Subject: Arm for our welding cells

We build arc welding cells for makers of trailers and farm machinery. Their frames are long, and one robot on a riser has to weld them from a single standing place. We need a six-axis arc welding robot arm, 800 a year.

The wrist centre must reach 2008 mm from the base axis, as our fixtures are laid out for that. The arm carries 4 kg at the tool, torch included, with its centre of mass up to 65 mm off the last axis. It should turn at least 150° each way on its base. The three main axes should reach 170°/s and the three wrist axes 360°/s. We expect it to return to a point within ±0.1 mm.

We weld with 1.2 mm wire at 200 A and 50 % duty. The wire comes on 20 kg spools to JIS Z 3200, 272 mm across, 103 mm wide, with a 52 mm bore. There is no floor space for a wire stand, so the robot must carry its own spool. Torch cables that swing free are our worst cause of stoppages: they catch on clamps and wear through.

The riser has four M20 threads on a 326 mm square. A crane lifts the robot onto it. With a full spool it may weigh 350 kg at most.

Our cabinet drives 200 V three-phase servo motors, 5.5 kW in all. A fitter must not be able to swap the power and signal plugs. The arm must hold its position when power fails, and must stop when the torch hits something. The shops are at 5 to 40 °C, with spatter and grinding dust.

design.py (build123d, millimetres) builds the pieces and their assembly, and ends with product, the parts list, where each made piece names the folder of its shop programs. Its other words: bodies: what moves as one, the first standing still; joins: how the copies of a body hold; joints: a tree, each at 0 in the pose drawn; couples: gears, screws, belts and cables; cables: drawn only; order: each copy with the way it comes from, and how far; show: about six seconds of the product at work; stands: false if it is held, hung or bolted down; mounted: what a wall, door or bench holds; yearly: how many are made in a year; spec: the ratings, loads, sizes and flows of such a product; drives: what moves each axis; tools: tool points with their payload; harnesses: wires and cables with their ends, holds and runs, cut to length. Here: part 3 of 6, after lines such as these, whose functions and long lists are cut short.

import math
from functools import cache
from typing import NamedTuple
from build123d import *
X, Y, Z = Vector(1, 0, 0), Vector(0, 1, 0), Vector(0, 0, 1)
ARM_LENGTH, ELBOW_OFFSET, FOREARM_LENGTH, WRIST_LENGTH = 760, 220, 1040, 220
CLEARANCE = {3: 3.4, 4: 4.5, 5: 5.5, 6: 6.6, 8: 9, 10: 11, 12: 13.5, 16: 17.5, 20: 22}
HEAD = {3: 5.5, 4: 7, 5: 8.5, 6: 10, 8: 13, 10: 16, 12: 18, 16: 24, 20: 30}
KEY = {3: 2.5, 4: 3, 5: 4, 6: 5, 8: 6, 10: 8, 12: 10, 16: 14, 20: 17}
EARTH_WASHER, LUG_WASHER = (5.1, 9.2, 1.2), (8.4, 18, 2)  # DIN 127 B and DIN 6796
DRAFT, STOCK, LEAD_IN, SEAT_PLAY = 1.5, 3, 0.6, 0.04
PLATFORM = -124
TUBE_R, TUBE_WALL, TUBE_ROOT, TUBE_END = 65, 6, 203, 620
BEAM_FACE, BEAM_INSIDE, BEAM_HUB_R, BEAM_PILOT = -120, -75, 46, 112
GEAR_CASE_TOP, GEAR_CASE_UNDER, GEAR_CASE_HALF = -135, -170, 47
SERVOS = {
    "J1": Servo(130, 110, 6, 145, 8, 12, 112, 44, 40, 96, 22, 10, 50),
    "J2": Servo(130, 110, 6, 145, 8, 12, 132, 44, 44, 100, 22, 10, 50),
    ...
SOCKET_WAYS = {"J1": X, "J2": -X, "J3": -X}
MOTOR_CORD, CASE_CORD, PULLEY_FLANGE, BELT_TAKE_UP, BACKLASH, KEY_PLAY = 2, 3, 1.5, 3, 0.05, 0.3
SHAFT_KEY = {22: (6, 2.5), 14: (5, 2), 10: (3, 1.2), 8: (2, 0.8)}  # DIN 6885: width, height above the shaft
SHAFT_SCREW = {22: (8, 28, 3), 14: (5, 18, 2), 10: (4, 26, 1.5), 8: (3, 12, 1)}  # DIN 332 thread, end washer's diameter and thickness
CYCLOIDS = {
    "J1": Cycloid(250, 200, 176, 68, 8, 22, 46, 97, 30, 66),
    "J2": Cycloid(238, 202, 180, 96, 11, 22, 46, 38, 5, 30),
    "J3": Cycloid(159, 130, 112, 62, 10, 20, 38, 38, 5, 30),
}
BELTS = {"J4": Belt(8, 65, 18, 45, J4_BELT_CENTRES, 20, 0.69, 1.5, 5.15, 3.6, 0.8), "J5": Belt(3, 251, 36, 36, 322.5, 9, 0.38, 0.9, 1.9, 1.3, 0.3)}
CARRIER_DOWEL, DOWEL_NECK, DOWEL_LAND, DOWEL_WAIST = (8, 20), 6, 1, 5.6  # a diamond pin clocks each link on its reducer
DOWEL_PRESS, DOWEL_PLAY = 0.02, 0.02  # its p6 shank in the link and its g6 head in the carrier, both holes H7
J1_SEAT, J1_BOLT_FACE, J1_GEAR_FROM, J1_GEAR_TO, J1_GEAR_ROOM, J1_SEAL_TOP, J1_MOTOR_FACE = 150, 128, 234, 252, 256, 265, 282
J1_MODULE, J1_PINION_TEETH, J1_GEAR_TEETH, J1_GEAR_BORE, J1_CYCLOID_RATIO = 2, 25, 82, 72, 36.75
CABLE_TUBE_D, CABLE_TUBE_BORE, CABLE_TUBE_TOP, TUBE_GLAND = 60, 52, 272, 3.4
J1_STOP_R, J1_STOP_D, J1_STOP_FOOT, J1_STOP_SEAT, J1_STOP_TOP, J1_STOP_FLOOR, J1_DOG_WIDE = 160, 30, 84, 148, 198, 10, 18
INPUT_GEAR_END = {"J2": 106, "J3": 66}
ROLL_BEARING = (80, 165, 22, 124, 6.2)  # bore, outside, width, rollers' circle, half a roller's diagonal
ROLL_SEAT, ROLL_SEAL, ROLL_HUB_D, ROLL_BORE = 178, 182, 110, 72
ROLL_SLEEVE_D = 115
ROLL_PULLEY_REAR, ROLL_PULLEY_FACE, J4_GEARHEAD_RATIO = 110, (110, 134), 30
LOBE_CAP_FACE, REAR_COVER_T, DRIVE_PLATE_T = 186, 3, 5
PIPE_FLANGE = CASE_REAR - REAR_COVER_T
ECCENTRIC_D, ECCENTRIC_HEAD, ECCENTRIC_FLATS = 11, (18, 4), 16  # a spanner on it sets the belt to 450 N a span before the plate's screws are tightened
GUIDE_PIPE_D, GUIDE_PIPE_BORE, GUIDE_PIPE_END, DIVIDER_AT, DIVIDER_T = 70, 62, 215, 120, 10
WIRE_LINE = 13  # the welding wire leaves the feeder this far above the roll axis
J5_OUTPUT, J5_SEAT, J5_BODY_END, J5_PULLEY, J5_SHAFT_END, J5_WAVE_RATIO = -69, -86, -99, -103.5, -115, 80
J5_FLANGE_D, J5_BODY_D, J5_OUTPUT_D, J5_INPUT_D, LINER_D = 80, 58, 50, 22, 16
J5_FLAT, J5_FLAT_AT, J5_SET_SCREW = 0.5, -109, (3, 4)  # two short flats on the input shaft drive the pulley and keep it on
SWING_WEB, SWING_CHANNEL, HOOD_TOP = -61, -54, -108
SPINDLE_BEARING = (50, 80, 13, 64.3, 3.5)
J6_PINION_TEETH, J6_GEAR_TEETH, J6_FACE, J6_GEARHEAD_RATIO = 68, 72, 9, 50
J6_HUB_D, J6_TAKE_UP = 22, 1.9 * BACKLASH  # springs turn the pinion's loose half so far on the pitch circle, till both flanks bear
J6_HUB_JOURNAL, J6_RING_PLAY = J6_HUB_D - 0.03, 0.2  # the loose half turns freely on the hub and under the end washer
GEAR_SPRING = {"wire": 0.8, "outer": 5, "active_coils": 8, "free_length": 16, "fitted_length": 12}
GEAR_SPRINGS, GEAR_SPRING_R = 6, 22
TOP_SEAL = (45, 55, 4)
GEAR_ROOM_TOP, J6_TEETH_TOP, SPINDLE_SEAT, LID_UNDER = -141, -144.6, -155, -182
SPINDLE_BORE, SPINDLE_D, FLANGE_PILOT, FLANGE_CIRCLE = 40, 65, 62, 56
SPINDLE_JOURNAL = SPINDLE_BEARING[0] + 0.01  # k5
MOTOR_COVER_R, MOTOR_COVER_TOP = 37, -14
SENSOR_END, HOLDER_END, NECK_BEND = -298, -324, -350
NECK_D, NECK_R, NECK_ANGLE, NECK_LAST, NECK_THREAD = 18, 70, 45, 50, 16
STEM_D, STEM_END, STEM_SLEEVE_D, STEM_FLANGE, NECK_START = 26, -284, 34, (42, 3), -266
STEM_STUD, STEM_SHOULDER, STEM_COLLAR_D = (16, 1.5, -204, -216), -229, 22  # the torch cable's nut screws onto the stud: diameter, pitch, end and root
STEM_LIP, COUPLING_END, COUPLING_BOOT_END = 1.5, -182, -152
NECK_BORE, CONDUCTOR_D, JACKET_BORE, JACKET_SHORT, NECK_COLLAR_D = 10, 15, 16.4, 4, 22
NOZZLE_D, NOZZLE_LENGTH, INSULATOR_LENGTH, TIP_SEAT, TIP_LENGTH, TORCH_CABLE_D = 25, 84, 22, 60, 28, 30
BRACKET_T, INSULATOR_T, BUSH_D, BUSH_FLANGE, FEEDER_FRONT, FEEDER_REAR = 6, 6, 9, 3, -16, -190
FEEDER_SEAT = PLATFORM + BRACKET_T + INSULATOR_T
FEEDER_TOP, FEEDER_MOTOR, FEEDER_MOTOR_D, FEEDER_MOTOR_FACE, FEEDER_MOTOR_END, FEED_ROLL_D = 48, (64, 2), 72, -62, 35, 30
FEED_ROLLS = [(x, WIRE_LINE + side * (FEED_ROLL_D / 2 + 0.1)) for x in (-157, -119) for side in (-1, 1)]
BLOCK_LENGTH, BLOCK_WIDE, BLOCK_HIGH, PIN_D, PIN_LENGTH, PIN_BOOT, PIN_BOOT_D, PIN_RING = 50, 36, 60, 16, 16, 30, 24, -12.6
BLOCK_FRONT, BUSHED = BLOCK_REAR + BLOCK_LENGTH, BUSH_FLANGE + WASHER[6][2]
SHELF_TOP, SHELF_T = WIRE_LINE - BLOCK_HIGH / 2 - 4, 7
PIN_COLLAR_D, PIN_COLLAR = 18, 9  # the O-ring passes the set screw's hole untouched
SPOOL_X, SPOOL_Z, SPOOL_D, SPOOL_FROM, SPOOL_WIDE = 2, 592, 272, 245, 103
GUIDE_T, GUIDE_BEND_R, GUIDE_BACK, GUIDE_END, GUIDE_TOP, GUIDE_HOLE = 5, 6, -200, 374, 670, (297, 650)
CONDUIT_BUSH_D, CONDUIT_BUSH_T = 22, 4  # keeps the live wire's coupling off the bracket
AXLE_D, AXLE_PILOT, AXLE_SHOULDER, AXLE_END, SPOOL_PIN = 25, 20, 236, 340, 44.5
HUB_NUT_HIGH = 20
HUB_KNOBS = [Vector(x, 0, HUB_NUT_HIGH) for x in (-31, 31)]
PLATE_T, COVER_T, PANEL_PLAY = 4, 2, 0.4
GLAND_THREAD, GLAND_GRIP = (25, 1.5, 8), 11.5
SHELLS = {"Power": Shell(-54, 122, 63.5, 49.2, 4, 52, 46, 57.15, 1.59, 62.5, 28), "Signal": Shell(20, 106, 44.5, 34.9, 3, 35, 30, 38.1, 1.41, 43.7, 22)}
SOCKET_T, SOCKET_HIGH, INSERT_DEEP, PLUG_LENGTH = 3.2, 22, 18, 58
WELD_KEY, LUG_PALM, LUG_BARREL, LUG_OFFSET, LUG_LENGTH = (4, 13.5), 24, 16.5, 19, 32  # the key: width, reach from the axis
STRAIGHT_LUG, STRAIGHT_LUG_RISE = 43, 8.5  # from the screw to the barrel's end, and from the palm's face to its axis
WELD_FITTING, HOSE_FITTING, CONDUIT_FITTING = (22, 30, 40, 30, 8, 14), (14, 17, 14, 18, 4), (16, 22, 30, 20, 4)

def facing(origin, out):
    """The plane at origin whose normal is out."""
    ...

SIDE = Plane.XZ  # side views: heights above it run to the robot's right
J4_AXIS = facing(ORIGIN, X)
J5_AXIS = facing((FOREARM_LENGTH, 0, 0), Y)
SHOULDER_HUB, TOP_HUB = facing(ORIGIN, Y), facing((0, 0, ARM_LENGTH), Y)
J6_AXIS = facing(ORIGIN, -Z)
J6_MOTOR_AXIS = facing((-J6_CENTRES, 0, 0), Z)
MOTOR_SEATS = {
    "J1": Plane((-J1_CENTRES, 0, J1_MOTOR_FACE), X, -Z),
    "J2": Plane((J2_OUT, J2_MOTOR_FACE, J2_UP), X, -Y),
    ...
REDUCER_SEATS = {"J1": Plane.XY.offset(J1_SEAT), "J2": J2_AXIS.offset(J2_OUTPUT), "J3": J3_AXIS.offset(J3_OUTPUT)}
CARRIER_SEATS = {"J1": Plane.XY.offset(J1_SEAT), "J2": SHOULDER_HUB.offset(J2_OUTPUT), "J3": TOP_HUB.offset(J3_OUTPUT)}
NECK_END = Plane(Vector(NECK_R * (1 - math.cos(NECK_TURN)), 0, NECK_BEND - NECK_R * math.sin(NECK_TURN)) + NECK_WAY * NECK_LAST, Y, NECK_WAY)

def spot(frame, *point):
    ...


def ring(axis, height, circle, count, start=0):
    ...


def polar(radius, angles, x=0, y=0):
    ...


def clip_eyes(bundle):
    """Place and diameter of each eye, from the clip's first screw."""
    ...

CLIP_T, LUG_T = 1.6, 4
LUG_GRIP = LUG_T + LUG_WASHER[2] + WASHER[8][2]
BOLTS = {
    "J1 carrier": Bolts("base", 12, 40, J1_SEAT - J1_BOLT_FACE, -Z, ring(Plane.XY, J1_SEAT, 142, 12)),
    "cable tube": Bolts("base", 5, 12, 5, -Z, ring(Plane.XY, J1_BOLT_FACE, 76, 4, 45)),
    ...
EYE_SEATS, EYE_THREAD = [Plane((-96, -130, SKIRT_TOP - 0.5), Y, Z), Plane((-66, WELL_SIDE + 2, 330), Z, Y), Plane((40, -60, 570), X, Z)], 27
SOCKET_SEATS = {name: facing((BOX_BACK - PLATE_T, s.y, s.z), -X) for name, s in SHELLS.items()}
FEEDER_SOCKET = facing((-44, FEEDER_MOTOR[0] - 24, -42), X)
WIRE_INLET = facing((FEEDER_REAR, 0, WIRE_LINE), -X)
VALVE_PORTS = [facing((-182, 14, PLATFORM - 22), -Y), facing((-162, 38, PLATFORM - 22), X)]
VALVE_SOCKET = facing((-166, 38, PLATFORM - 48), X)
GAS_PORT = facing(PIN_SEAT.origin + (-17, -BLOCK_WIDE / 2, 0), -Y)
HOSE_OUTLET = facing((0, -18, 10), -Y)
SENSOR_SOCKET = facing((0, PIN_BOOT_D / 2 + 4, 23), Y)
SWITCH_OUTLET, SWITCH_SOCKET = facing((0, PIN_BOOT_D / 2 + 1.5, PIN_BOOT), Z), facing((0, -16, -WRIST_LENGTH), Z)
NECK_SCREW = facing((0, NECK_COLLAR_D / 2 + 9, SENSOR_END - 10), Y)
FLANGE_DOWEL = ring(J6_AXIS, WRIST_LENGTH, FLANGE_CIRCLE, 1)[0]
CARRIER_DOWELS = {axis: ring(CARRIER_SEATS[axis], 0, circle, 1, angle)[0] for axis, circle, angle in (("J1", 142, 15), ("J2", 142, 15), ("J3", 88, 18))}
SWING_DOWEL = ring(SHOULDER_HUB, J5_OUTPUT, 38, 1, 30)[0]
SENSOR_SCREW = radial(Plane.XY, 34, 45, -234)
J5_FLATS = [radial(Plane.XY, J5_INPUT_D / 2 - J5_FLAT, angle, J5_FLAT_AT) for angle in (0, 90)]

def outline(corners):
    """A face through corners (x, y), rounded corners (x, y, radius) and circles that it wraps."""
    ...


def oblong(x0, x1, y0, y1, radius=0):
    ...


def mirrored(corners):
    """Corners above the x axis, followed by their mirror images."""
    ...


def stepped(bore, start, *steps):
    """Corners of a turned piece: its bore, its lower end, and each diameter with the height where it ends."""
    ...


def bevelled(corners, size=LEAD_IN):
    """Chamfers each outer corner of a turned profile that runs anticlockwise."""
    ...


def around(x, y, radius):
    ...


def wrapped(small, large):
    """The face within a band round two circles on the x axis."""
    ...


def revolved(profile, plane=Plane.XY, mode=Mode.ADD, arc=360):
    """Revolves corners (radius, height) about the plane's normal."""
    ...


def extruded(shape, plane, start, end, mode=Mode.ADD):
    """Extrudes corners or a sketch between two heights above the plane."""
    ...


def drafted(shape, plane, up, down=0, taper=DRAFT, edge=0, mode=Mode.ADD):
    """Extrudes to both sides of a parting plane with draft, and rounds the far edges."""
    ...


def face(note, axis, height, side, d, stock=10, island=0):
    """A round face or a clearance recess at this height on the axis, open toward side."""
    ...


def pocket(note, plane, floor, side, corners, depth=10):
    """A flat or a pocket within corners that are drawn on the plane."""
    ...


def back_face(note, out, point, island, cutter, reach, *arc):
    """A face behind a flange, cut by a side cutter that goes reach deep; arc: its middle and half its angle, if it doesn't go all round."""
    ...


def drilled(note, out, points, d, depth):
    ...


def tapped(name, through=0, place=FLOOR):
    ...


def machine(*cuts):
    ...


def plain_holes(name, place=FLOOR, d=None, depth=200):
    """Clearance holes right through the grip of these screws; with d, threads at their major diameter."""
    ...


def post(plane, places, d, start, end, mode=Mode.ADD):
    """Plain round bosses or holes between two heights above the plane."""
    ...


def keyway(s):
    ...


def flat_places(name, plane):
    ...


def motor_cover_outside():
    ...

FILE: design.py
@cache
def motor_cover_cores():
    with BuildPart() as core:
        revolved([(0, GEAR_CASE_TOP - 45), (MOTOR_COVER_R - 4.5, GEAR_CASE_TOP - 45), (MOTOR_COVER_R - 3, GEAR_CASE_TOP - 2), (MOTOR_COVER_R - 5, MOTOR_COVER_TOP - 4, 3),
                  (0, MOTOR_COVER_TOP - 4)], J6_MOTOR_AXIS)
    return [core.part]


MOTOR_COVER_CUTS = [
    face("joint face", J6_MOTOR_AXIS, GEAR_CASE_TOP, -1, 125, 4),
    pocket("notch for the leads", J6_MOTOR_AXIS, HOOD_TOP - 4, -1, oblong(18, 50, -18, 18, 7), 24),
    back_face("seam above the foot", -Z, J6_MOTOR_AXIS.offset(GEAR_CASE_TOP + 16).origin, 2 * MOTOR_COVER_R - 1, 50, 2)._replace(depth=-2),
    tapped("motor cover"),
]


def make_motor_cover():
    with BuildPart() as cover:
        add(motor_cover_outside())
        add(motor_cover_cores(), mode=Mode.SUBTRACT)
        machine(*MOTOR_COVER_CUTS)
    return cover.part


# ---- Standard parts


def hexagon(flats, start, end, plane=Plane.XY, mode=Mode.ADD):
    extruded(polar(flats / math.sqrt(3), range(0, 360, 60)), plane, start, end, mode)


@cache
def make_screw(m, length):
    """ISO 4762."""
    with BuildPart() as screw:
        tip = min(0.6, 0.12 * m)
        revolved([(0, -length), (m / 2 - tip, -length), (m / 2, tip - length), (m / 2, 0), (HEAD[m] / 2, 0), (HEAD[m] / 2, 0.9 * m), (HEAD[m] / 2 - 0.08 * m, m), (0, m)])
        hexagon(KEY[m], 0.45 * m, m, mode=Mode.SUBTRACT)
    return screw.part


def make_ring(bore, outside, high):
    with BuildPart() as washer:
        revolved(oblong(bore / 2, outside / 2, 0, high))
    return washer.part


def make_end_washer(shaft):
    m, outside, high = SHAFT_SCREW[shaft]
    return make_ring(CLEARANCE[m], outside, high)


def make_insulating_bush(length):
    with BuildPart() as bush:
        revolved(stepped(6.2, 0, (16, BUSH_FLANGE), (BUSH_D - PANEL_PLAY, BUSH_FLANGE + length - 0.5)))
    return bush.part


def make_dowel(d=4, length=10):
    with BuildPart() as dowel:
        revolved(bevelled(oblong(0, d / 2, 0, length), d / 10))
    return dowel.part


def make_diamond_pin(d, length):
    """Shank, grinding relief and head. The head is cut back along x, toward the pilot, so that it sets only the angle."""
    with BuildPart() as pin:
        revolved(bevelled(stepped(0, 0, (d + DOWEL_PRESS, length / 2), (DOWEL_NECK, length / 2 + 1), (d - DOWEL_PLAY, length)), d / 10))
        for turn in (0, 180):
            extruded(mirrored([(d, d / 2), (DOWEL_LAND / 2, d / 2), (DOWEL_WAIST / 2, 0)]), Plane.XY.rotated((0, 0, turn)), length / 2 + 1, length, Mode.SUBTRACT)
    return pin.part


def make_o_ring(bore, cord):
    with BuildPart() as o_ring:
        Torus((bore + cord) / 2, cord / 2)
    return o_ring.part


def groove_floor(pilot, cord):
    return pilot + 1 - 2 * cord


def o_ring_groove(pilot, cord, height):
    revolved(oblong(groove_floor(pilot, cord) / 2, pilot / 2 + 0.5, height - 0.7 * cord, height + 0.7 * cord), mode=Mode.SUBTRACT)


def make_shaft_seal(bore, outside, wide):
    """DIN 3760 type A, with its open side on z = 0."""
    r, big, wall = bore / 2, outside / 2, min(2, 0.3 * wide)
    with BuildPart() as seal:
        revolved([(big, 0), (big, wide), (r + 1.5, wide), (r - 0.2, 0.3 * wide), (r + 1, 1), (r + 1.5 * wall, 1), (r + 1.5 * wall, wide - wall), (big - wall, wide - wall), (big - wall, 0)])
    return seal.part


def make_clip(bundle):
    """P-clip: the screw stands on the origin, the bundle runs along y."""
    centre, _ = clip_eyes(bundle)[0]
    with BuildPart() as clip:
        extruded(oblong(-6, centre[0], -6, 6, 1), Plane.XY, 0, CLIP_T)
        post(SIDE, [centre], bundle + 4.6, -6, 6)
        post(SIDE, [centre], bundle, -6, 6, Mode.SUBTRACT)
        post(Plane.XY, [(0, 0)], CLEARANCE[5], 0, CLIP_T, Mode.SUBTRACT)
    return clip.part


def make_eye_bolt():
    """DIN 580 M16."""
    with BuildPart() as eye:
        revolved([(0, -EYE_THREAD), (8, -EYE_THREAD), (8, 0), (17.5, 0), (17.5, 6), (11, 11), (0, 11)])
        with Locations(SIDE * Pos(0, 32)):
            Torus(24.5, 7)
    return eye.part


def make_grease_nipple():
    """DIN 71412 A, M6."""
    with BuildPart() as nipple:
        revolved([(0, -5.5), (3, -5.5), (3, 3), (2.2, 4.5), (2.2, 6), (3.6, 8, 1.5), (2, 10.5), (0, 10.5)])
        hexagon(7, 0, 3)
    return nipple.part


def make_gland():
    """The wrist's plugs pass its body; the slit seal goes round the leads afterwards."""
    m, _, length = GLAND_THREAD
    with BuildPart() as gland:
        revolved([(9, -length), (m / 2, -length), (m / 2, 4), (12, 4), (12, 6), (14, 6), (14, 20, 4), (11, 25), (GLAND_GRIP / 2, 25), (GLAND_GRIP / 2, 10), (9, 6)])
        hexagon(27, 0, 4)
        post(Plane.XY, [(0, 0)], 18, 0, 4, Mode.SUBTRACT)
    return gland.part


def make_blanking_plug():
    with BuildPart() as plug:
        revolved([(0, -8), (3, -8, 0.8), (3, 0), (10, 0), (10, 2, 1.5), (0, 2)])
    return plug.part


def make_buffer(d, high):
    with BuildPart() as buffer:
        revolved([(0, -12), (4, -12), (4, 0), (d / 2, 0), (d / 2, high, 4), (0, high)])
    return buffer.part


def make_countersunk_screw(m, length):
    """ISO 10642."""
    with BuildPart() as screw:
        revolved([(0, -length), (0.4 * m, -length), (m / 2, 0.1 * m - length), (m / 2, -0.62 * m), (1.12 * m, 0), (0, 0)])
        hexagon(0.625 * m, -0.45 * m, 0, mode=Mode.SUBTRACT)
    return screw.part


def make_set_screw(m, length):
    with BuildPart() as screw:
        revolved([(0, -length), (0.4 * m, -length), (m / 2, 0.1 * m - length), (m / 2, 0), (0, 0)])
        hexagon(m / 2, -2.3, 0, mode=Mode.SUBTRACT)
    return screw.part


def make_bearing_ring(sizes, inner):
    bore, outside, wide, circle, roller = sizes  # the crossed rollers are drawn as a ridge on the inner ring
    r, middle, gap = circle / 2, wide / 2, 0.3 * roller
    with BuildPart() as bearing:
        if inner:
            revolved([(bore / 2, 0, 0.6), (r - gap, 0), (r - gap, middle - roller), (r, middle - roller), (r + roller, middle), (r, middle + roller), (r - gap, middle + roller),
                      (r - gap, wide), (bore / 2, wide, 0.6)])
        else:
            race = roller + SEAT_PLAY
            revolved([(outside / 2, 0, 0.6), (outside / 2, wide, 0.6), (r + gap, wide), (r + gap, middle + race - gap), (r + race, middle), (r + gap, middle - race + gap), (r + gap, 0)])
        if sizes == ROLL_BEARING:
            name = "roll pulley" if inner else "roll bearing"
            post(Plane.XY, flat_places(name, J4_AXIS), CLEARANCE[5], 0, wide, Mode.SUBTRACT)
            if not inner:
                post(Plane.XY, flat_places(name, J4_AXIS), 9.5, 0, wide - BOLTS[name].grip, Mode.SUBTRACT)
    return bearing.part


# ---- Servo motors


def motor_levels(s):
    """Heights of the motor's face and of the rear ends of stator, brake and encoder."""
    return [-sum((s.gearhead, s.stator, s.brake, s.encoder)[:k]) for k in range(1, 5)]


def motor_section(s):
    half, notch = s.frame / 2, s.circle / math.sqrt(8) - HEAD[s.m] / 2 - 1
    quarter = [(half, notch, s.frame / 40), (notch, notch, HEAD[s.m] / 2), (notch, half, s.frame / 40)]
    return [(*tuple(Vector(x, y).rotate(Axis.Z, turn))[:2], r) for turn in range(0, 360, 90) for x, y, r in quarter]


def motor_sockets(axis):
    """Mouth and size of the angled sockets for power with brake, and for the encoder."""
    s = SERVOS[axis]
    _, stator, brake, end = motor_levels(s)
    if axis in SOCKET_WAYS:
        way = SOCKET_WAYS[axis]
        return [(Plane(way * 18 + (0, -s.frame / 2 - 17, stator + 18), Z, way), 28), (Plane(way * 14 + (0, -s.encoder_d / 2 - 11, (brake + end) / 2), Z, way), 18)]
    if axis == "J4":
        return [(Plane((x, -s.frame / 2 - size / 2 - 1, z), X, Z), size) for x, z, size in ((-8, stator + 26, 22), (13, brake - 1, 16))]
    return [(Plane((x, -s.frame / 2 - 4, stator + {"J5": 36, "J6": 10}[axis]), X, Z), 10) for x in (-5.5, 6)]


def socket_block(mouth, size):
    x, y, z = mouth.origin - mouth.z_dir * (size / 2 + 4 * (size > 10))
    extruded(oblong(x - size / 2, x + size / 2, z - size / 2, z + size / 2, size / 8), SIDE, -y - 0.8 * size, -y + (0.55 if size > 10 else 0.4) * size)
    if size > 10:
        post(mouth, [(0, 0)], size - 5, -5, 0)


def make_stator(axis):
    s = SERVOS[axis]
    front, rear = motor_levels(s)[:2]
    with BuildPart() as stator:
        extruded(motor_section(s), Plane.XY, rear, front)
        extruded(oblong(-s.frame / 2, s.frame / 2, -s.frame / 2, s.frame / 2, s.m + 1), Plane.XY, front - (s.flange or 6), front)
        socket_block(*motor_sockets(axis)[0])
        if not s.gearhead:
            revolved(bevelled(oblong(0, s.pilot / 2, -1, s.pilot_high)))
            plain_holes(f"{axis} motor", MOTOR_SEATS[axis])
        if axis in CYCLOIDS:
            o_ring_groove(s.pilot, MOTOR_CORD, s.pilot_high / 2)
        post(Plane.XY, [(0, 0)], s.shaft + 4 + SEAT_PLAY, rear, s.pilot_high, Mode.SUBTRACT)
        post(Plane.XY, [(0, 0)], s.frame / 2 + 1, rear + s.frame / 8, front - s.frame / 8, Mode.SUBTRACT)
    return stator.part


def make_brake(axis):
    s = SERVOS[axis]
    front, rear = motor_levels(s)[1:3]
    with BuildPart() as brake:
        extruded(motor_section(s), Plane.XY, rear, front)
        chamfer(brake.edges().filter_by(Plane.XY), 0.6)
        post(Plane.XY, [(0, 0)], s.shaft + 1, rear, front, Mode.SUBTRACT)
        post(Plane.XY, [(0, 0)], 0.7 * s.frame + 2, front - 10.2, front - 5.8, Mode.SUBTRACT)
    return brake.part


def make_encoder(axis):
    s = SERVOS[axis]
    (front, rear), r = motor_levels(s)[2:], s.encoder_d / 2
    with BuildPart() as encoder:
        revolved([(0, rear), (r - 2, rear, r / 8), (r - 1, front - 4), (r, front - 4), (r, front), (0, front)])
        mouth, size = motor_sockets(axis)[1]
        if axis in ("J5", "J6"):  # a duct brings the socket forward
            extruded(oblong(-5, 5, -4, 4), mouth, front - 3 - mouth.origin.Z, 0)
            extruded(oblong(-5, 5, -4, 9), mouth, front - 6 - mouth.origin.Z, front - 1 - mouth.origin.Z)
        else:
            socket_block(mouth, size)
        post(Plane.XY, [(0, 0)], 0.6 * s.encoder_d + 2, front - 8, front, Mode.SUBTRACT)
    return encoder.part


def keyed_shaft(axis, start):
    s = SERVOS[axis]
    wide, high = SHAFT_KEY[s.shaft]
    r, end = (s.shaft - 0.02) / 2, s.shaft_end - 0.5
    revolved([(0, start), (s.shaft / 2 + 2, start), (s.shaft / 2 + 2, s.shoulder), (r, s.shoulder), (r, end - 0.5), (r - 0.5, end), (0, end)])
    extruded(oblong(0.01 - wide / 2, wide / 2 - 0.01, s.shoulder + 2, end - 2, 0.45 * wide), Plane.YZ, r - 1, s.shaft / 2 + high)
    plain_holes(f"{axis} shaft", MOTOR_SEATS[axis], SHAFT_SCREW[s.shaft][0])


def make_rotor(axis):
    """Shaft with magnets, brake disc and encoder disc."""
    s = SERVOS[axis]
    front, stator, brake, _ = motor_levels(s)
    with BuildPart() as rotor:
        for d, start, end in ((s.shaft, brake - 6, stator + 1), (s.shaft + 4, stator + 0.5, front - 0.5), (s.frame / 2, stator + s.frame / 8 + 0.05, front - s.frame / 8 - 0.05),
                              (0.7 * s.frame, stator - 10, stator - 6), (0.6 * s.encoder_d, brake - 6, brake - 4)):
            post(Plane.XY, [(0, 0)], d, start, end)
        if s.gearhead:
            post(Plane.XY, [(0, 0)], s.shaft, front - 1, front / 2)  # sun gear
        else:
            keyed_shaft(axis, -1)
    return rotor.part


def make_gearhead(axis):
    s = SERVOS[axis]
    with BuildPart() as gearhead:
        extruded(oblong(-s.frame / 2, s.frame / 2, -s.frame / 2, s.frame / 2, s.m), Plane.XY, -s.gearhead, 0)
        revolved(bevelled(oblong(0, s.pilot / 2, -1, s.pilot_high)))
        post(Plane.XY, [(0, 0)], s.shaft + 4 + SEAT_PLAY, -s.gearhead, s.pilot_high, Mode.SUBTRACT)
        post(Plane.XY, [(0, 0)], 0.75 * s.frame + 1, 4 - s.gearhead, -8, Mode.SUBTRACT)
        plain_holes(f"{axis} gearhead", MOTOR_SEATS[axis], s.m)
    return gearhead.part


def make_planet_carrier(axis):
    s = SERVOS[axis]
    with BuildPart() as carrier:
        post(Plane.XY, [(0, 0)], 0.75 * s.frame, 4.05 - s.gearhead, -8.05)
        keyed_shaft(axis, -9)
        post(Plane.XY, [(0, 0)], s.shaft + 1, -s.gearhead, 1 - s.gearhead / 2, Mode.SUBTRACT)
    return carrier.part


# ---- Reducers


def main_bearings(c, play=0):
    """The carrier's side, with the two angular-contact bearings as ridges."""
    r = c.output / 2 + play
    return [(r + out, middle + up) for middle in (c.nose + 9, c.length - 9) for out, up in ((0, -4), (4, 0), (0, 4))]


def make_cycloid_case(axis):
    c = CYCLOIDS[axis]
    with BuildPart() as case:
        revolved(bevelled(oblong(0, c.body / 2, c.nose, c.length), 1))
        revolved(bevelled(oblong(0, c.flange / 2, c.flange_from, c.flange_to)))
        revolved([(0, 0), (c.output / 2 + SEAT_PLAY, 0), *main_bearings(c, SEAT_PLAY), (c.output / 2 + SEAT_PLAY, c.length), (0, c.length)], mode=Mode.SUBTRACT)
        o_ring_groove(c.body, CASE_CORD, c.flange_to + 5)
        plain_holes(f"{axis} case", REDUCER_SEATS[axis])
    return case.part


def make_cycloid_carrier(axis):
    c = CYCLOIDS[axis]
    r = c.output / 2
    with BuildPart() as carrier:
        revolved([(c.through / 2, 0), (r - 1, 0), (r, 1), *main_bearings(c), (r, c.length), (c.input_bore / 2, c.length), (c.input_bore / 2, c.input_from), (c.through / 2, c.input_from)])
        if axis == "J1":  # bearing of the centre gear
            revolved(oblong(0, c.input_bore / 2 + 6.03, c.length - 16.03, c.length - 5.97), mode=Mode.SUBTRACT)
        plain_holes(f"{axis} carrier", CARRIER_SEATS[axis], BOLTS[f"{axis} carrier"].m)
        post(Plane.XY, [CARRIER_SEATS[axis].to_local_coords(CARRIER_DOWELS[axis])], CARRIER_DOWEL[0], 0, CARRIER_DOWEL[1] / 2 + 1, Mode.SUBTRACT)
    return carrier.part

def make_centre_sleeve():
    """The hollow input gear of the J1 reducer."""
    c, top = CYCLOIDS["J1"], J1_GEAR_FROM - J1_SEAT
    with BuildPart() as sleeve:
        revolved(bevelled(stepped(c.through, c.input_from + 1, (c.input_bore - 1, top), (J1_GEAR_BORE - 0.02, top + 6))))
        revolved(oblong(c.input_bore / 2 - 1, c.input_bore / 2 + 6, c.length - 16, c.length - 6))
        plain_holes("centre gear", REDUCER_SEATS["J1"], 5)
    return sleeve.part


def make_input_gear(axis):
    s = SERVOS[axis]
    with BuildPart() as gear:
        revolved(bevelled(stepped(CLEARANCE[8], s.shoulder, (CYCLOIDS[axis].input_bore - 2, s.shaft_end + 6), (26, INPUT_GEAR_END[axis]))))
        post(Plane.XY, [(0, 0)], s.shaft, s.shoulder, s.shaft_end, Mode.SUBTRACT)
        keyway(s)
    return gear.part


def make_circular_spline():
    with BuildPart() as case:
        revolved(bevelled(stepped(J5_INPUT_D + 4 + SEAT_PLAY, J5_BODY_END, (J5_BODY_D, J5_SEAT), (J5_FLANGE_D, J5_SEAT + 6), (60, BEAM_INSIDE))))
        post(Plane.XY, [(0, 0)], J5_OUTPUT_D + SEAT_PLAY, J5_BODY_END + 3, J5_OUTPUT, Mode.SUBTRACT)
        post(Plane.XY, [(0, 0)], J5_OUTPUT_D + 6 + SEAT_PLAY, J5_SEAT + 3.97, J5_SEAT + 9.03, Mode.SUBTRACT)
        plain_holes("J5 case", J5_AXIS)
    return case.part


def make_flexspline():
    with BuildPart() as output:
        revolved(bevelled(oblong(LINER_D / 2 + 0.5, J5_OUTPUT_D / 2, J5_BODY_END + 3.5, J5_OUTPUT)))
        revolved(oblong(J5_OUTPUT_D / 2 - 1, J5_OUTPUT_D / 2 + 3, J5_SEAT + 4, J5_SEAT + 9))  # crossed rollers
        post(Plane.XY, [(0, 0)], J5_OUTPUT_D - 3, J5_BODY_END, J5_SEAT + 2, Mode.SUBTRACT)
        plain_holes("J5 output", SHOULDER_HUB, 4)
        post(Plane(SHOULDER_HUB.to_local_coords(SWING_DOWEL)), [(0, 0)], 4.02, -5.5, 0, Mode.SUBTRACT)
    return output.part


def make_wave_generator():
    with BuildPart() as generator:
        revolved(bevelled(stepped(LINER_D + 1, J5_SHAFT_END, (J5_INPUT_D - 0.02, J5_BODY_END - 0.5), (J5_INPUT_D + 4, J5_BODY_END + 3.05), (J5_OUTPUT_D - 3.1, J5_SEAT + 1.95)), 0.3))
        for flat in J5_FLATS:
            extruded(oblong(-1.6, 1.6, -5, 5), flat, 0, J5_FLAT, Mode.SUBTRACT)
    return generator.part


# ---- Belt drives


def pulley_radius(belt, teeth):
    return round(belt.pitch * teeth / 2 / math.pi - belt.land, 2)


def groove_outline(belt, teeth):
    """One groove on x: a round bottom, and the rounded tips of the teeth beside it."""
    r, half = pulley_radius(belt, teeth), belt.groove / 2
    bottom, tip = r - belt.deep, Vector(math.sqrt((r - belt.tip + 0.02) ** 2 - (half + belt.tip) ** 2), half + belt.tip)
    return mirrored([(r + 8, half + 2), (tip.X + belt.tip, half + 2), (tip.X + belt.tip, half, belt.tip), around(bottom + half, 0, half)])


def pulley_grooves(belt, teeth, start, end):
    with BuildSketch() as grooves:
        with PolarLocations(0, teeth):
            add(outline(groove_outline(belt, teeth)))
    extruded(grooves.sketch, Plane.XY, start, end, Mode.SUBTRACT)


def make_motor_pulley(axis):
    """J5's has only the outer flange; the inner one is on the bend pulley."""
    s, belt = SERVOS[axis], BELTS[axis]
    r, start = pulley_radius(belt, belt.small), s.shoulder + PULLEY_FLANGE
    end = start + belt.width + 2
    with BuildPart() as pulley:
        revolved(stepped(s.shaft, s.shoulder, (2 * r + (4 if axis == "J4" else -4), start), (2 * r, end), (2 * r + 4, end + PULLEY_FLANGE), (2 * s.shaft, s.shaft_end)))
        pulley_grooves(belt, belt.small, start, end)
        keyway(s)
    return pulley.part


def make_belt(axis):
    """The motor's pulley stands on the origin, the driven one on x."""
    belt = BELTS[axis]
    start = SERVOS[axis].shoulder + PULLEY_FLANGE + 1
    with BuildPart() as loop:  # drawn without its teeth
        for more, mode in ((belt.land + belt.back, Mode.ADD), (0, Mode.SUBTRACT)):
            wheels = [around(x, 0, pulley_radius(belt, teeth) + more) for x, teeth in ((0, belt.small), (belt.centres, belt.large))]
            extruded(wrapped(*wheels), Plane.XY, start, start + belt.width, mode)
    return loop.part


# ---- Sockets and plugs of the base: the plate's outer face is z = 0, and y is down


def make_socket_housing(name):
    s = SHELLS[name]
    with BuildPart() as housing:
        extruded(oblong(-s.flange / 2, s.flange / 2, -s.flange / 2, s.flange / 2, s.m + 1), Plane.XY, 0, SOCKET_T)
        revolved(stepped(0, -12, (s.rear, 0), (s.thread, SOCKET_HIGH)))
        post(Plane.XY, [(0, 0)], s.insert, -12, SOCKET_HIGH, Mode.SUBTRACT)
        post(Plane.XY, [(0, 0)], s.insert + 3, 0, 2, Mode.SUBTRACT)
        plain_holes(f"{name} socket", SOCKET_SEATS[name])
    return housing.part


def make_socket_insert(name):
    d = SHELLS[name].insert
    with BuildPart() as insert:
        revolved(stepped(0, -INSERT_DEEP, (d, 0), (d + 3, 2), (d, 8)))
    return insert.part


def make_cable_plug(name):
    s = SHELLS[name]
    with BuildPart() as plug:  # the coupling nut turns on the shell, and is drawn in one with it
        revolved(bevelled(stepped(0, 8, (s.insert - 0.3, 9), (s.nut, 28), (s.insert + 2, 46), (s.clamp, PLUG_LENGTH))))
        revolved(oblong(s.insert / 2 - 0.15, s.thread / 2, 8, SOCKET_HIGH), mode=Mode.SUBTRACT)
    return plug.part


def make_bulkhead(hole, flats, outside, inside, bore, deep=0):
    """A panel fitting; its nut is a piece of its own."""
    with BuildPart() as fitting:
        revolved(bevelled(stepped(0, -inside, (hole, 0), (flats - 2, outside))))
        hexagon(flats, 0, 5)
        post(Plane.XY, [(0, 0)], bore, -inside, deep - inside if deep else outside, Mode.SUBTRACT)
    return fitting.part


def make_weld_socket():
    """Its key lies in a notch of the plate, and takes the torque that locks the plug."""
    wide, reach = WELD_KEY
    with BuildPart() as socket:
        add(make_bulkhead(*WELD_FITTING))
        extruded(oblong(WELD_FITTING[0] / 2 - 1, reach, -wide / 2, wide / 2), Plane.XY, 0.5 - PLATE_T, 0)
    return socket.part


def make_angle_lug():
    """The palm lies on z = 0; the barrel leads the cable straight away from the plate."""
    with BuildPart() as lug:
        extruded(wrapped(around(-LUG_OFFSET, 0, LUG_BARREL / 2), around(0, 0, LUG_PALM / 2)), Plane.XY, 0, LUG_T)
        post(Plane.XY, [(-LUG_OFFSET, 0)], LUG_BARREL, LUG_T, LUG_LENGTH)
        post(Plane.XY, [(0, 0)], LUG_WASHER[0], 0, LUG_T, Mode.SUBTRACT)
    return lug.part


def make_straight_lug():
    """The palm lies on z = 0, the barrel along x."""
    with BuildPart() as lug:
        extruded(wrapped(around(0, 0, LUG_PALM / 2), around(LUG_OFFSET, 0, LUG_BARREL / 2)), Plane.XY, 0, LUG_T)
        post(Plane.YZ, [(0, STRAIGHT_LUG_RISE)], LUG_BARREL, LUG_PALM / 2 + 3, STRAIGHT_LUG)
        post(Plane.XY, [(0, 0)], LUG_WASHER[0], 0, LUG_T, Mode.SUBTRACT)
    return lug.part


def make_lug_boot():
    """Grips the lug's barrel, and covers palm, screw and the socket's end."""
    with BuildPart() as boot:
        for wall, mode in ((1.5, Mode.ADD), (0, Mode.SUBTRACT)):
            extruded(wrapped(around(-LUG_OFFSET, 0, LUG_BARREL / 2 + 0.5 + wall), around(0, 0, LUG_PALM / 2 + 0.5 + wall)), Plane.XY, -8, LUG_GRIP + 10 + wall, mode)
            post(Plane.XY, [(-LUG_OFFSET, 0)], LUG_BARREL - 0.8 + 2 * wall, 0, LUG_LENGTH + 2, mode)
    return boot.part


def make_bulkhead_nut(hole, flats, *_):
    with BuildPart() as nut:
        hexagon(flats, -PLATE_T - 5, -PLATE_T)
        post(Plane.XY, [(0, 0)], hole, -PLATE_T - 5, 0, Mode.SUBTRACT)
    return nut.part


# ---- Welding equipment


def make_feeder_body():
    with BuildPart() as body:
        drafted(oblong(FEEDER_REAR, FEEDER_FRONT, -28, 26, 6), Plane.XY.offset(FEEDER_SEAT), FEEDER_TOP - FEEDER_SEAT, taper=0, edge=4)
        extruded(oblong(-165, -70, -28, 52, 6), Plane.XY, FEEDER_SEAT, FEEDER_SEAT + 12)  # foot
        extruded(oblong(-178, -98, WIRE_LINE - 36, FEEDER_TOP + 10, 6), SIDE, -8, 29, Mode.SUBTRACT)  # room for the rolls
        post(SIDE, FEED_ROLLS, 10, -26, 0, Mode.SUBTRACT)
        for x in (-82, -32):  # pressure knobs
            revolved([(0, 0), (5, 0), (5, 3), (11, 3), (10, 18, 3), (0, 18)], facing((x, 0, FEEDER_TOP), Z))
        revolved(stepped(3, 0, (24, 8), (18, 22)), WIRE_INLET)  # conduit coupling
        post(Plane.YZ, [(0, WIRE_LINE)], 3, FEEDER_REAR, FEEDER_FRONT, Mode.SUBTRACT)
        plain_holes("feeder", d=6)
        plain_holes("current block", d=6)
        extruded(oblong(-32, BLOCK_FRONT + 27, -42, 24, 4), Plane.XY, SHELF_TOP - SHELF_T, SHELF_TOP)  # shelf under the current block
        post(Plane.XY, [tuple(spot(GAS_PORT.location, HOSE_OUTLET.origin))[:2]], 9, SHELF_TOP - SHELF_T, SHELF_TOP, Mode.SUBTRACT)
        plain_holes("block cover", d=4)
    return body.part


def make_feeder_gearbox():
    y, z = FEEDER_MOTOR
    with BuildPart() as gearbox:
        extruded([(26, -72), (84, -72, 12), (y + 38, -24, 12), (y + 38, z + 38, 24), (26, z + 38)], Plane.YZ, -172, -110)
        post(SIDE, [(-141, -42)], 50, -98, -60)  # worm wheel's cover
        post(Plane.YZ, [FEEDER_MOTOR], FEEDER_MOTOR_D + 2, -110, FEEDER_MOTOR_FACE)
        plain_holes("feeder motor", d=5)
        r = FEED_ROLL_D / 2
        for x, height in FEED_ROLLS:
            revolved([(0, -8), (r, -8), (r, -1), (r - 0.8, 0), (r, 1), (r, 7.5), (5, 7.5), (5, 27), (0, 27)], facing((x, 0, height), Y))
    return gearbox.part


def make_feeder_motor():
    r = FEEDER_MOTOR_D / 2
    with BuildPart() as motor:
        revolved([(0, FEEDER_MOTOR_FACE), (r, FEEDER_MOTOR_FACE), (r, 14, 4), (25, 14), (25, FEEDER_MOTOR_END, 5), (0, FEEDER_MOTOR_END)], facing((0, *FEEDER_MOTOR), X))
        extruded(oblong(-9, 14, -9, 16, 3), FEEDER_SOCKET, -17, 0)
        plain_holes("feeder motor")
        post(Plane.YZ, flat_places("feeder motor", Plane.YZ), 11, FEEDER_MOTOR_FACE + BOLTS["feeder motor"].grip, FEEDER_MOTOR_END, Mode.SUBTRACT)
    return motor.part


def make_gas_valve():
    (x, near), (_, far) = flat_places("gas valve", Plane.XY)
    with BuildPart() as valve:
        extruded(oblong(x - 7, x + 24, near - 6, far + 6, 4), Plane.XY, PLATFORM - 4, PLATFORM)
        extruded(oblong(x - 7, x + 24, near + 8, far - 8, 2), Plane.XY, PLATFORM - 36, PLATFORM)
        post(Plane.XY, [(x + 8, (near + far) / 2)], 26, PLATFORM - 62, PLATFORM - 36)  # coil
        for port in (*VALVE_PORTS, VALVE_SOCKET):
            post(port, [(0, 0)], 12, -12, 0)
        plain_holes("gas valve")
    return valve.part


def make_hose_fitting():
    with BuildPart() as fitting:
        revolved(stepped(0, -4, (5, 0), (9, 16)))
        hexagon(10, 0, 4)
        post(HOSE_OUTLET, [(0, 0)], 10, -18, 0)
        post(HOSE_OUTLET, [(0, 0)], 3, -19, 0, Mode.SUBTRACT)
        post(Plane.XY, [(0, 0)], 2.5, -4, 10, Mode.SUBTRACT)
    return fitting.part


BOOT_BEAD = oblong(PIN_BOOT_D / 2 - 3.5, PIN_BOOT_D / 2, 6, 10)  # keys the boot to the pin


def make_power_pin():
    """The torch cable's plug, which stands in the current block."""
    with BuildPart() as pin:
        revolved(bevelled(stepped(4, -PIN_LENGTH, (PIN_D - SEAT_PLAY, -PIN_COLLAR), (PIN_COLLAR_D - SEAT_PLAY, 0), (PIN_BOOT_D - 4, PIN_BOOT))))
        o_ring_groove(PIN_D, MOTOR_CORD, PIN_RING)
        revolved(BOOT_BEAD, mode=Mode.SUBTRACT)
    return pin.part


def make_pin_boot():
    with BuildPart() as boot:
        revolved(oblong(PIN_BOOT_D / 2 - 2, PIN_BOOT_D / 2, 0.5, PIN_BOOT))
        revolved(BOOT_BEAD)
        post(SENSOR_SOCKET, [(0, 0)], 10, -5.5, 0)
        extruded(oblong(-3, 3, -2.5, 2, 1), SWITCH_OUTLET, -7, 0)  # leads the socket's two wires past the live pin
    return boot.part


def make_shock_sensor():
    top, end, (flange, thick) = WRIST_LENGTH, -SENSOR_END, STEM_FLANGE
    with BuildPart() as sensor:
        revolved([(FLANGE_PILOT / 2 + 0.07, top - 5.5), (34, top - 5.5), (34, top + 34, 2), (31.5, top + 36), (33, top + 41, 3), (30.5, top + 46), (32, top + 51, 3), (31, end, 8),
                  (flange / 2, end), (flange / 2, end - thick), (STEM_SLEEVE_D / 2, end - thick), (STEM_SLEEVE_D / 2, -STEM_SHOULDER - thick),
                  (STEM_COLLAR_D / 2, -STEM_SHOULDER - thick), (STEM_COLLAR_D / 2, top), (FLANGE_PILOT / 2 + 0.07, top)], J6_AXIS)
        plain_holes("sensor")
        post(J6_AXIS, flat_places("sensor", J6_AXIS), 8, top + BOLTS["sensor"].grip, end, Mode.SUBTRACT)
        post(facing(FLANGE_DOWEL, -Z), [(0, 0)], 4.05, 0, 5, Mode.SUBTRACT)
        post(SENSOR_SCREW, [(0, 0)], 10, -3, 0, Mode.SUBTRACT)
    return sensor.part


def make_sensor_adjuster():
    """Sets the force at which the sensor trips."""
    with BuildPart() as adjuster:
        revolved([(0, -3), (5, -3), (5, 0.5, 1), (0, 0.5)])
        hexagon(3, -1.5, 0.5, mode=Mode.SUBTRACT)
    return adjuster.part


HOLDER_ROOT = stepped(NECK_COLLAR_D + 3, SENSOR_END, (28, SENSOR_END + 4), (30, SENSOR_END + 6))  # by which the neck's holder is moulded into the insulator


def make_stem_insulator():
    """Lines the sensor from end to end, between a flange and a lip; the cable's boot fits over its collar."""
    r, collar, (d, _, _, root), (flange, thick) = STEM_SLEEVE_D / 2, STEM_COLLAR_D / 2, STEM_STUD, STEM_FLANGE
    with BuildPart() as sleeve:
        revolved([(JACKET_BORE / 2 + 0.1, SENSOR_END), (flange / 2, SENSOR_END), (flange / 2, SENSOR_END + thick), (r, SENSOR_END + thick), (r, STEM_SHOULDER + thick),
                  (collar, STEM_SHOULDER + thick), (collar, root), (d / 2, root), (d / 2, STEM_SHOULDER), (STEM_D / 2, STEM_SHOULDER),
                  (STEM_D / 2, STEM_END), (JACKET_BORE / 2 + 0.1, STEM_END)])
        revolved(oblong(collar, collar + STEM_LIP, -WRIST_LENGTH, STEM_LIP - WRIST_LENGTH))
        revolved(HOLDER_ROOT, mode=Mode.SUBTRACT)
    return sleeve.part


def make_current_stem():
    with BuildPart() as stem:
        revolved(stepped(6, STEM_END, (STEM_D, STEM_SHOULDER), (STEM_STUD[0], STEM_STUD[2])))
        post(Plane.XY, [(0, 0)], CONDUCTOR_D, STEM_END, NECK_START, Mode.SUBTRACT)  # socket; its contact band and gas seal are left out
    return stem.part


COUPLING_BEAD = oblong(8, 9, COUPLING_END - 10, COUPLING_END - 6)


def make_cable_coupling():
    """The torch cable's end: a sleeve crimped on braid and hose, and the nut that draws it onto the stem, drawn in one with it"""
    d, _, end, root = STEM_STUD
    with BuildPart() as coupling:
        hexagon(19, root + 1, end + 6)
        revolved(oblong(0, 9, end + 6, COUPLING_END))
        revolved(stepped(0, root, (d, end), (6, COUPLING_END)), mode=Mode.SUBTRACT)
        revolved(COUPLING_BEAD, mode=Mode.SUBTRACT)
    return coupling.part


def make_coupling_boot():
    """Shuts in the live nut and clamps the cable's conduit; the sensor's two wires leave by its window."""
    r, cup, foot, nut = STEM_COLLAR_D / 2 + 0.1, TORCH_CABLE_D / 2, STEM_LIP + 0.3 - WRIST_LENGTH, STEM_STUD[2] + 6
    with BuildPart() as boot:
        revolved([(r, foot), (r + 1.5, foot), (r + 1.5, COUPLING_END - 6), (cup + 2, COUPLING_END + 6), (cup + 2, COUPLING_BOOT_END), (cup, COUPLING_BOOT_END, 1.5),
                  (cup, COUPLING_END + 6), (r + 1.5, COUPLING_END), (9, COUPLING_END), (9, nut), (r, nut)])
        revolved(COUPLING_BEAD)
        extruded(oblong(-3, 3, COUPLING_END - 4, COUPLING_END + 12, 2), SIDE, r + 1, cup + 3, Mode.SUBTRACT)
    return boot.part


def make_neck_holder():
    with BuildPart() as holder:
        revolved(bevelled(stepped(NECK_COLLAR_D + 0.05, HOLDER_END, (28, HOLDER_END + 6), (36, SENSOR_END)), 1))
        revolved(HOLDER_ROOT)
        post(NECK_SCREW, [(0, 0)], 6, -12, 2, Mode.SUBTRACT)
    return holder.part


def bent_tube(d, bore, top, beyond):
    """A tube on the neck's centre line, from this height to so far beyond the neck's end."""
    with BuildLine(Plane.XZ) as path:
        first = Line((0, top), (0, NECK_BEND))
        bend = JernArc(first @ 1, first % 1, NECK_R, NECK_ANGLE)
        Line(bend @ 1, bend @ 1 + (bend % 1) * (NECK_LAST + beyond))
    sweep(Plane.XY.offset(top) * Face(Wire.make_circle(d / 2), [Wire.make_circle(bore / 2)]), path.line)


def make_torch_neck():
    """The neck's dead jacket, with the collar by which it is held."""
    with BuildPart() as neck:
        bent_tube(NECK_D, JACKET_BORE, SENSOR_END, -JACKET_SHORT)
        revolved(oblong(NECK_D / 2 - 0.3, NECK_COLLAR_D / 2, HOLDER_END, SENSOR_END))
        post(NECK_SCREW, [(0, 0)], 8, -10, 0, Mode.SUBTRACT)  # seat of the set screw, which clocks the neck
    return neck.part


def make_neck_insulation():
    with BuildPart() as sleeve:
        bent_tube(JACKET_BORE, CONDUCTOR_D, STEM_END - 0.5, 0)
    return sleeve.part


def make_neck_conductor():
    with BuildPart() as conductor:
        bent_tube(CONDUCTOR_D, NECK_BORE, NECK_START, 0)
        post(NECK_END, [(0, 0)], NECK_STUD[0], -NECK_THREAD, 0, Mode.SUBTRACT)
    return conductor.part


def make_nozzle_insulator():
    """Parts the two brass threads; its skirt covers the tip holder's collar and the end of the neck's jacket."""
    inner, outer = (d / 2 for d in INSULATOR_WALL)
    skirt, end = -JACKET_SHORT - 2, INSULATOR_LENGTH + 3
    with BuildPart() as insulator:
        revolved([(NECK_D / 2 + 0.6, skirt), (NOZZLE_D / 2 - 1.5, skirt), (NOZZLE_D / 2, 0), (NOZZLE_D / 2, NOZZLE_SEAT), (outer, NOZZLE_SEAT), (outer, end), (inner, end),
                  (inner, HOLDER_COLLAR), (NECK_D / 2 + 0.6, HOLDER_COLLAR)])
    return insulator.part


def make_contact_tip():
    with BuildPart() as tip:
        revolved([(0.7, -7), (3, -7), (3, 0), (4, 0), (4, TIP_LENGTH - 8), (2.5, TIP_LENGTH), (0.7, TIP_LENGTH)])
    return tip.part


def make_spool():
    """JIS Z 3200 spool with a 52 bore."""
    r = SPOOL_D / 2
    with BuildPart() as spool:
        revolved([(26, 0), (r, 0, 1), (r, 6), (72, 6), (72, SPOOL_WIDE - 6), (r, SPOOL_WIDE - 6), (r, SPOOL_WIDE, 1), (26, SPOOL_WIDE)])
        with BuildSketch() as panels:
            Circle(r - 5)
            Circle(74, mode=Mode.SUBTRACT)
            Circle(69)
            Circle(42, mode=Mode.SUBTRACT)
            with PolarLocations(r / 2, 8):
                Rectangle(r, 3, mode=Mode.SUBTRACT)
        extruded(panels.sketch, Plane.XY, SPOOL_WIDE - 3, SPOOL_WIDE, Mode.SUBTRACT)
        post(Plane.XY, [(SPOOL_PIN, 0)], 10.2, 0, 14, Mode.SUBTRACT)
    return spool.part


def make_spool_hub():
    with BuildPart() as hub:
        revolved(bevelled(stepped(36.1, -6, (110, 0), (51.8, SPOOL_WIDE - 1), (48, SPOOL_WIDE + 14))))
        post(Plane.XY, [(0, 0)], 42.1, 19.95, 70.05, Mode.SUBTRACT)
        post(Plane.XY, [(SPOOL_PIN, 0)], 10, 0, 12)
    return hub.part


def make_brake_sleeve():
    with BuildPart() as sleeve:
        revolved(stepped(AXLE_D, AXLE_SHOULDER - SPOOL_FROM, (36, 20), (42, 70), (36, AXLE_END + 0.5 - SPOOL_FROM)))
    return sleeve.part


def make_hub_nut():
    with BuildPart() as nut:
        revolved([(24, 0), (46, 0), (45, HUB_NUT_HIGH, 4), (0, HUB_NUT_HIGH), (0, 16), (24, 16)])
        post(Plane.XY, HUB_KNOBS, 6, -13, 0, Mode.SUBTRACT)
    return nut.part


def make_hub_knob():
    with BuildPart() as knob:
        revolved([(0, -10), (3, -10), (3, 0), (8, 0), (8, 5), (17, 6), (17, 15, 3), (0, 15)])
    return knob.part


# ---- Turned pieces, each as corners (radius, height) about z


def gear_teeth(module, teeth, start, end):
    """Cuts 20 degree involute teeth, with a tooth on x."""
    pitch, angle = module * teeth / 2, math.radians(20)
    base, root, tip = pitch * math.cos(angle), pitch - 1.25 * module, pitch + 1.1 * module

    def flank(r, side):
        rolled = math.acos(min(1, base / r))
        half = (math.pi / 2 - BACKLASH) / teeth + math.tan(angle) - angle - math.tan(rolled) + rolled
        return Vector(r * math.cos(half), side * r * math.sin(half))

    low = max(base, root + 0.1)
    tooth = [edge for side in (-1, 1) for edge in (Edge.make_line(flank(root, side), flank(low, side)), Edge.make_three_point_arc(*(flank(r, side) for r in (low, pitch, tip))))]
    tooth += [Edge.make_line(flank(tip, -1), flank(tip, 1)), Edge.make_line(flank(root, 1), flank(root, -1).rotate(Axis.Z, 360 / teeth))]
    rim = Wire([edge.rotate(Axis.Z, 360 * k / teeth) for k in range(teeth) for edge in tooth])
    extruded(Face(Wire.make_circle(tip + 1), [rim]), Plane.XY, start, end, Mode.SUBTRACT)


def pinion_profile(axis, module, teeth, start, end, hub, edge=LEAD_IN):
    s = SERVOS[axis]
    steps = [(hub, start)] * (start > s.shoulder) + [(module * (teeth + 2), end)] + [(hub, s.shaft_end)] * (end < s.shaft_end)
    return bevelled(stepped(s.shaft, s.shoulder, *steps), edge)


def spring_pockets(side):
    """In the parting of the split pinion: each half bears on one end of each spring. A pin through both holds them wound up while the gear goes in."""
    half, deep = GEAR_SPRING["fitted_length"] / 2, GEAR_SPRING["outer"] / 2 + 0.1
    turned = (side < 0) * round(2 * J6_TAKE_UP * GEAR_SPRING_R / J6_PINION_TEETH, 2)
    corners = oblong(GEAR_SPRING_R - 4.5, GEAR_SPRING_R + 4.5, side * half - turned, side * (half - GEAR_SPRING["free_length"]), 2)
    return [*(pocket("spring pocket", plane, -side * deep, side, corners, deep + 0.5) for plane in SPRING_PLANES),
            drilled("hole for the winding pin", Z * side, ring(SPRING_PLANES[0], 0, 57, 1, 180 / GEAR_SPRINGS), 3, J6_FACE / 2 + 1)]


SPRING_PLANES = [Plane.XY.rotated((0, 0, 360 * k / GEAR_SPRINGS)).offset(SERVOS["J6"].shoulder + J6_FACE / 2) for k in range(GEAR_SPRINGS)]
CABLE_TUBE = bevelled(stepped(CABLE_TUBE_BORE, J1_BOLT_FACE - BOLTS["cable tube"].grip, (88, J1_BOLT_FACE), (CABLE_TUBE_D - 0.02, CABLE_TUBE_TOP)), 1.2)
STOP_PIN = bevelled(stepped(0, J1_STOP_FOOT, (J1_STOP_D - 0.05, J1_STOP_TOP)), 1)
J1_PINION_FACE = (SERVOS["J1"].shaft_end - 22, SERVOS["J1"].shaft_end)
J1_PINION = pinion_profile("J1", J1_MODULE, J1_PINION_TEETH, *J1_PINION_FACE, 36)
J1_GEAR_R, J1_GEAR_WEB = J1_MODULE * (J1_GEAR_TEETH + 2) / 2, J1_GEAR_FROM + BOLTS["centre gear"].grip
CENTRE_GEAR = bevelled([(J1_GEAR_BORE / 2, J1_GEAR_FROM), (J1_GEAR_R, J1_GEAR_FROM), (J1_GEAR_R, J1_GEAR_TO), (68, J1_GEAR_TO), (68, J1_GEAR_WEB), (J1_GEAR_BORE / 2, J1_GEAR_WEB)])
ROLL_PULLEY = bevelled(stepped(ROLL_BORE, ROLL_PULLEY_REAR, (2 * pulley_radius(BELTS["J4"], BELTS["J4"].large), ROLL_PULLEY_FACE[1]),
                               (105.5, ROLL_SEAT - ROLL_BEARING[2]), (ROLL_BEARING[0] - 0.02, ROLL_SEAT - ROLL_BEARING[2] + 4)), 0.5)
SLEEVE_BORE = ROLL_HUB_D - 0.08  # shrunk on
ECCENTRIC = bevelled(stepped(0, 0.3 - DRIVE_PLATE_T, (ECCENTRIC_D, 0), ECCENTRIC_HEAD), 0.3)
SEAL_SLEEVE = bevelled(stepped(SLEEVE_BORE, ROLL_SEAT + 1, (ROLL_SLEEVE_D, TUBE_ROOT)), 0.8)
CONDUIT_BUSH = bevelled(stepped(CONDUIT_FITTING[0] + 0.2, 0, (32, CONDUIT_BUSH_T), (CONDUIT_BUSH_D, CONDUIT_BUSH_T + GUIDE_T / 2 - 0.2)), 0.4)
BEND_PULLEY = bevelled(stepped(J5_INPUT_D, J5_SHAFT_END, (2 * pulley_radius(BELTS["J5"], BELTS["J5"].large), J5_PULLEY), (38, J5_BODY_END - 0.5)), 0.4)
GUIDE_PIPE = bevelled([*stepped(GUIDE_PIPE_BORE, PIPE_FLANGE - BOLTS["guide pipe"].grip, (94, PIPE_FLANGE), (GUIDE_PIPE_D, GUIDE_PIPE_END))[:-1],
                       (GUIDE_PIPE_BORE / 2 - 1.5, GUIDE_PIPE_END), (GUIDE_PIPE_BORE / 2 - 1.5, DIVIDER_AT + DIVIDER_T), (GUIDE_PIPE_BORE / 2, DIVIDER_AT + DIVIDER_T)], 0.5)
DIVIDER = bevelled(stepped(0, DIVIDER_AT, (GUIDE_PIPE_BORE - 0.2, DIVIDER_AT + DIVIDER_T)), 0.5)
LINER = [(LINER_D / 2 - 1.5, J5_SHAFT_END), (LINER_D / 2 - 1.2, J5_SHAFT_END - 1.3), (LINER_D / 2 - 0.6, J5_SHAFT_END - 2),  # both mouths are flared
         *bevelled(stepped(0, J5_SHAFT_END - 2, (LINER_D + 0.08, SWING_WEB), (24, SWING_WEB + 3)), 0.3)[1:-1],
         (LINER_D / 2 + 1.5, SWING_WEB + 3), (LINER_D / 2, SWING_WEB + 2.4), (LINER_D / 2 - 1, SWING_WEB + 1.4), (LINER_D / 2 - 1.5, SWING_WEB)]
J6_PINION_FACE, J6_RING_FACE = ((SERVOS["J6"].shoulder + k * J6_FACE / 2, SERVOS["J6"].shoulder + (k + 1) * J6_FACE / 2) for k in (0, 1))
J6_PINION = pinion_profile("J6", 1, J6_PINION_TEETH, *J6_PINION_FACE, J6_HUB_JOURNAL, 0.3)
J6_PINION_RING = bevelled(stepped(J6_HUB_D, J6_RING_FACE[0], (J6_PINION_TEETH + 2, J6_RING_FACE[1]), (J6_HUB_D + 8, SERVOS["J6"].shaft_end - J6_RING_PLAY)), 0.3)
J6_GEAR_BORE = SPINDLE_BEARING[0] - 0.05  # shrunk on, 0.06 tight
J6_GEAR = bevelled(stepped(J6_GEAR_BORE, SPINDLE_SEAT, (58, J6_TEETH_TOP - J6_FACE), (J6_GEAR_TEETH + 2, J6_TEETH_TOP)), 0.5)
SPINDLE = bevelled(stepped(SPINDLE_BORE, -WRIST_LENGTH, (FLANGE_PILOT, 6 - WRIST_LENGTH), (SPINDLE_D, GEAR_CASE_UNDER - 1), (58, SPINDLE_SEAT - SPINDLE_BEARING[2]),
                           (SPINDLE_JOURNAL, J6_TEETH_TOP + 1), (TOP_SEAL[0], GEAR_CASE_TOP - 0.5)), 0.4)
# The torch's outer threads: diameter, pitch, free end, shoulder, and the relief's diameter and width
TIP_THREAD, HOLDER_COLLAR, NOZZLE_SEAT, NOZZLE_THREAD, NOZZLE_BORE = 10, 3, 7, 17, 21
HOLDER_FLATS, HOLDER_FLAT_LENGTH = 10, 8  # for the spanner that tightens the tip holder, inside the nozzle
NECK_STUD, HOLDER_STUD, INSULATOR_STUD = (12, 1.75, -13, 0, 9.4, 3), (14, 1, INSULATOR_LENGTH, HOLDER_COLLAR, 12.4, 2), (22, 1, INSULATOR_LENGTH, NOZZLE_SEAT, 20.4, 2)
TIP_HOLDER = bevelled(stepped(5, NECK_STUD[2], (NECK_STUD[0], 0), (NECK_D + 1, HOLDER_COLLAR), (HOLDER_STUD[0], INSULATOR_LENGTH), (12, TIP_SEAT)), 0.5)
INSULATOR_WALL = (16, 19.5)
NOZZLE = [(NOZZLE_BORE / 2, NOZZLE_SEAT + 0.4), (NOZZLE_BORE / 2 + 0.4, NOZZLE_SEAT), (NOZZLE_D / 2, NOZZLE_SEAT), (NOZZLE_D / 2, NOZZLE_LENGTH - 28), (9.5, NOZZLE_LENGTH),
          (8, NOZZLE_LENGTH), (NOZZLE_BORE / 2, NOZZLE_LENGTH - 28)]
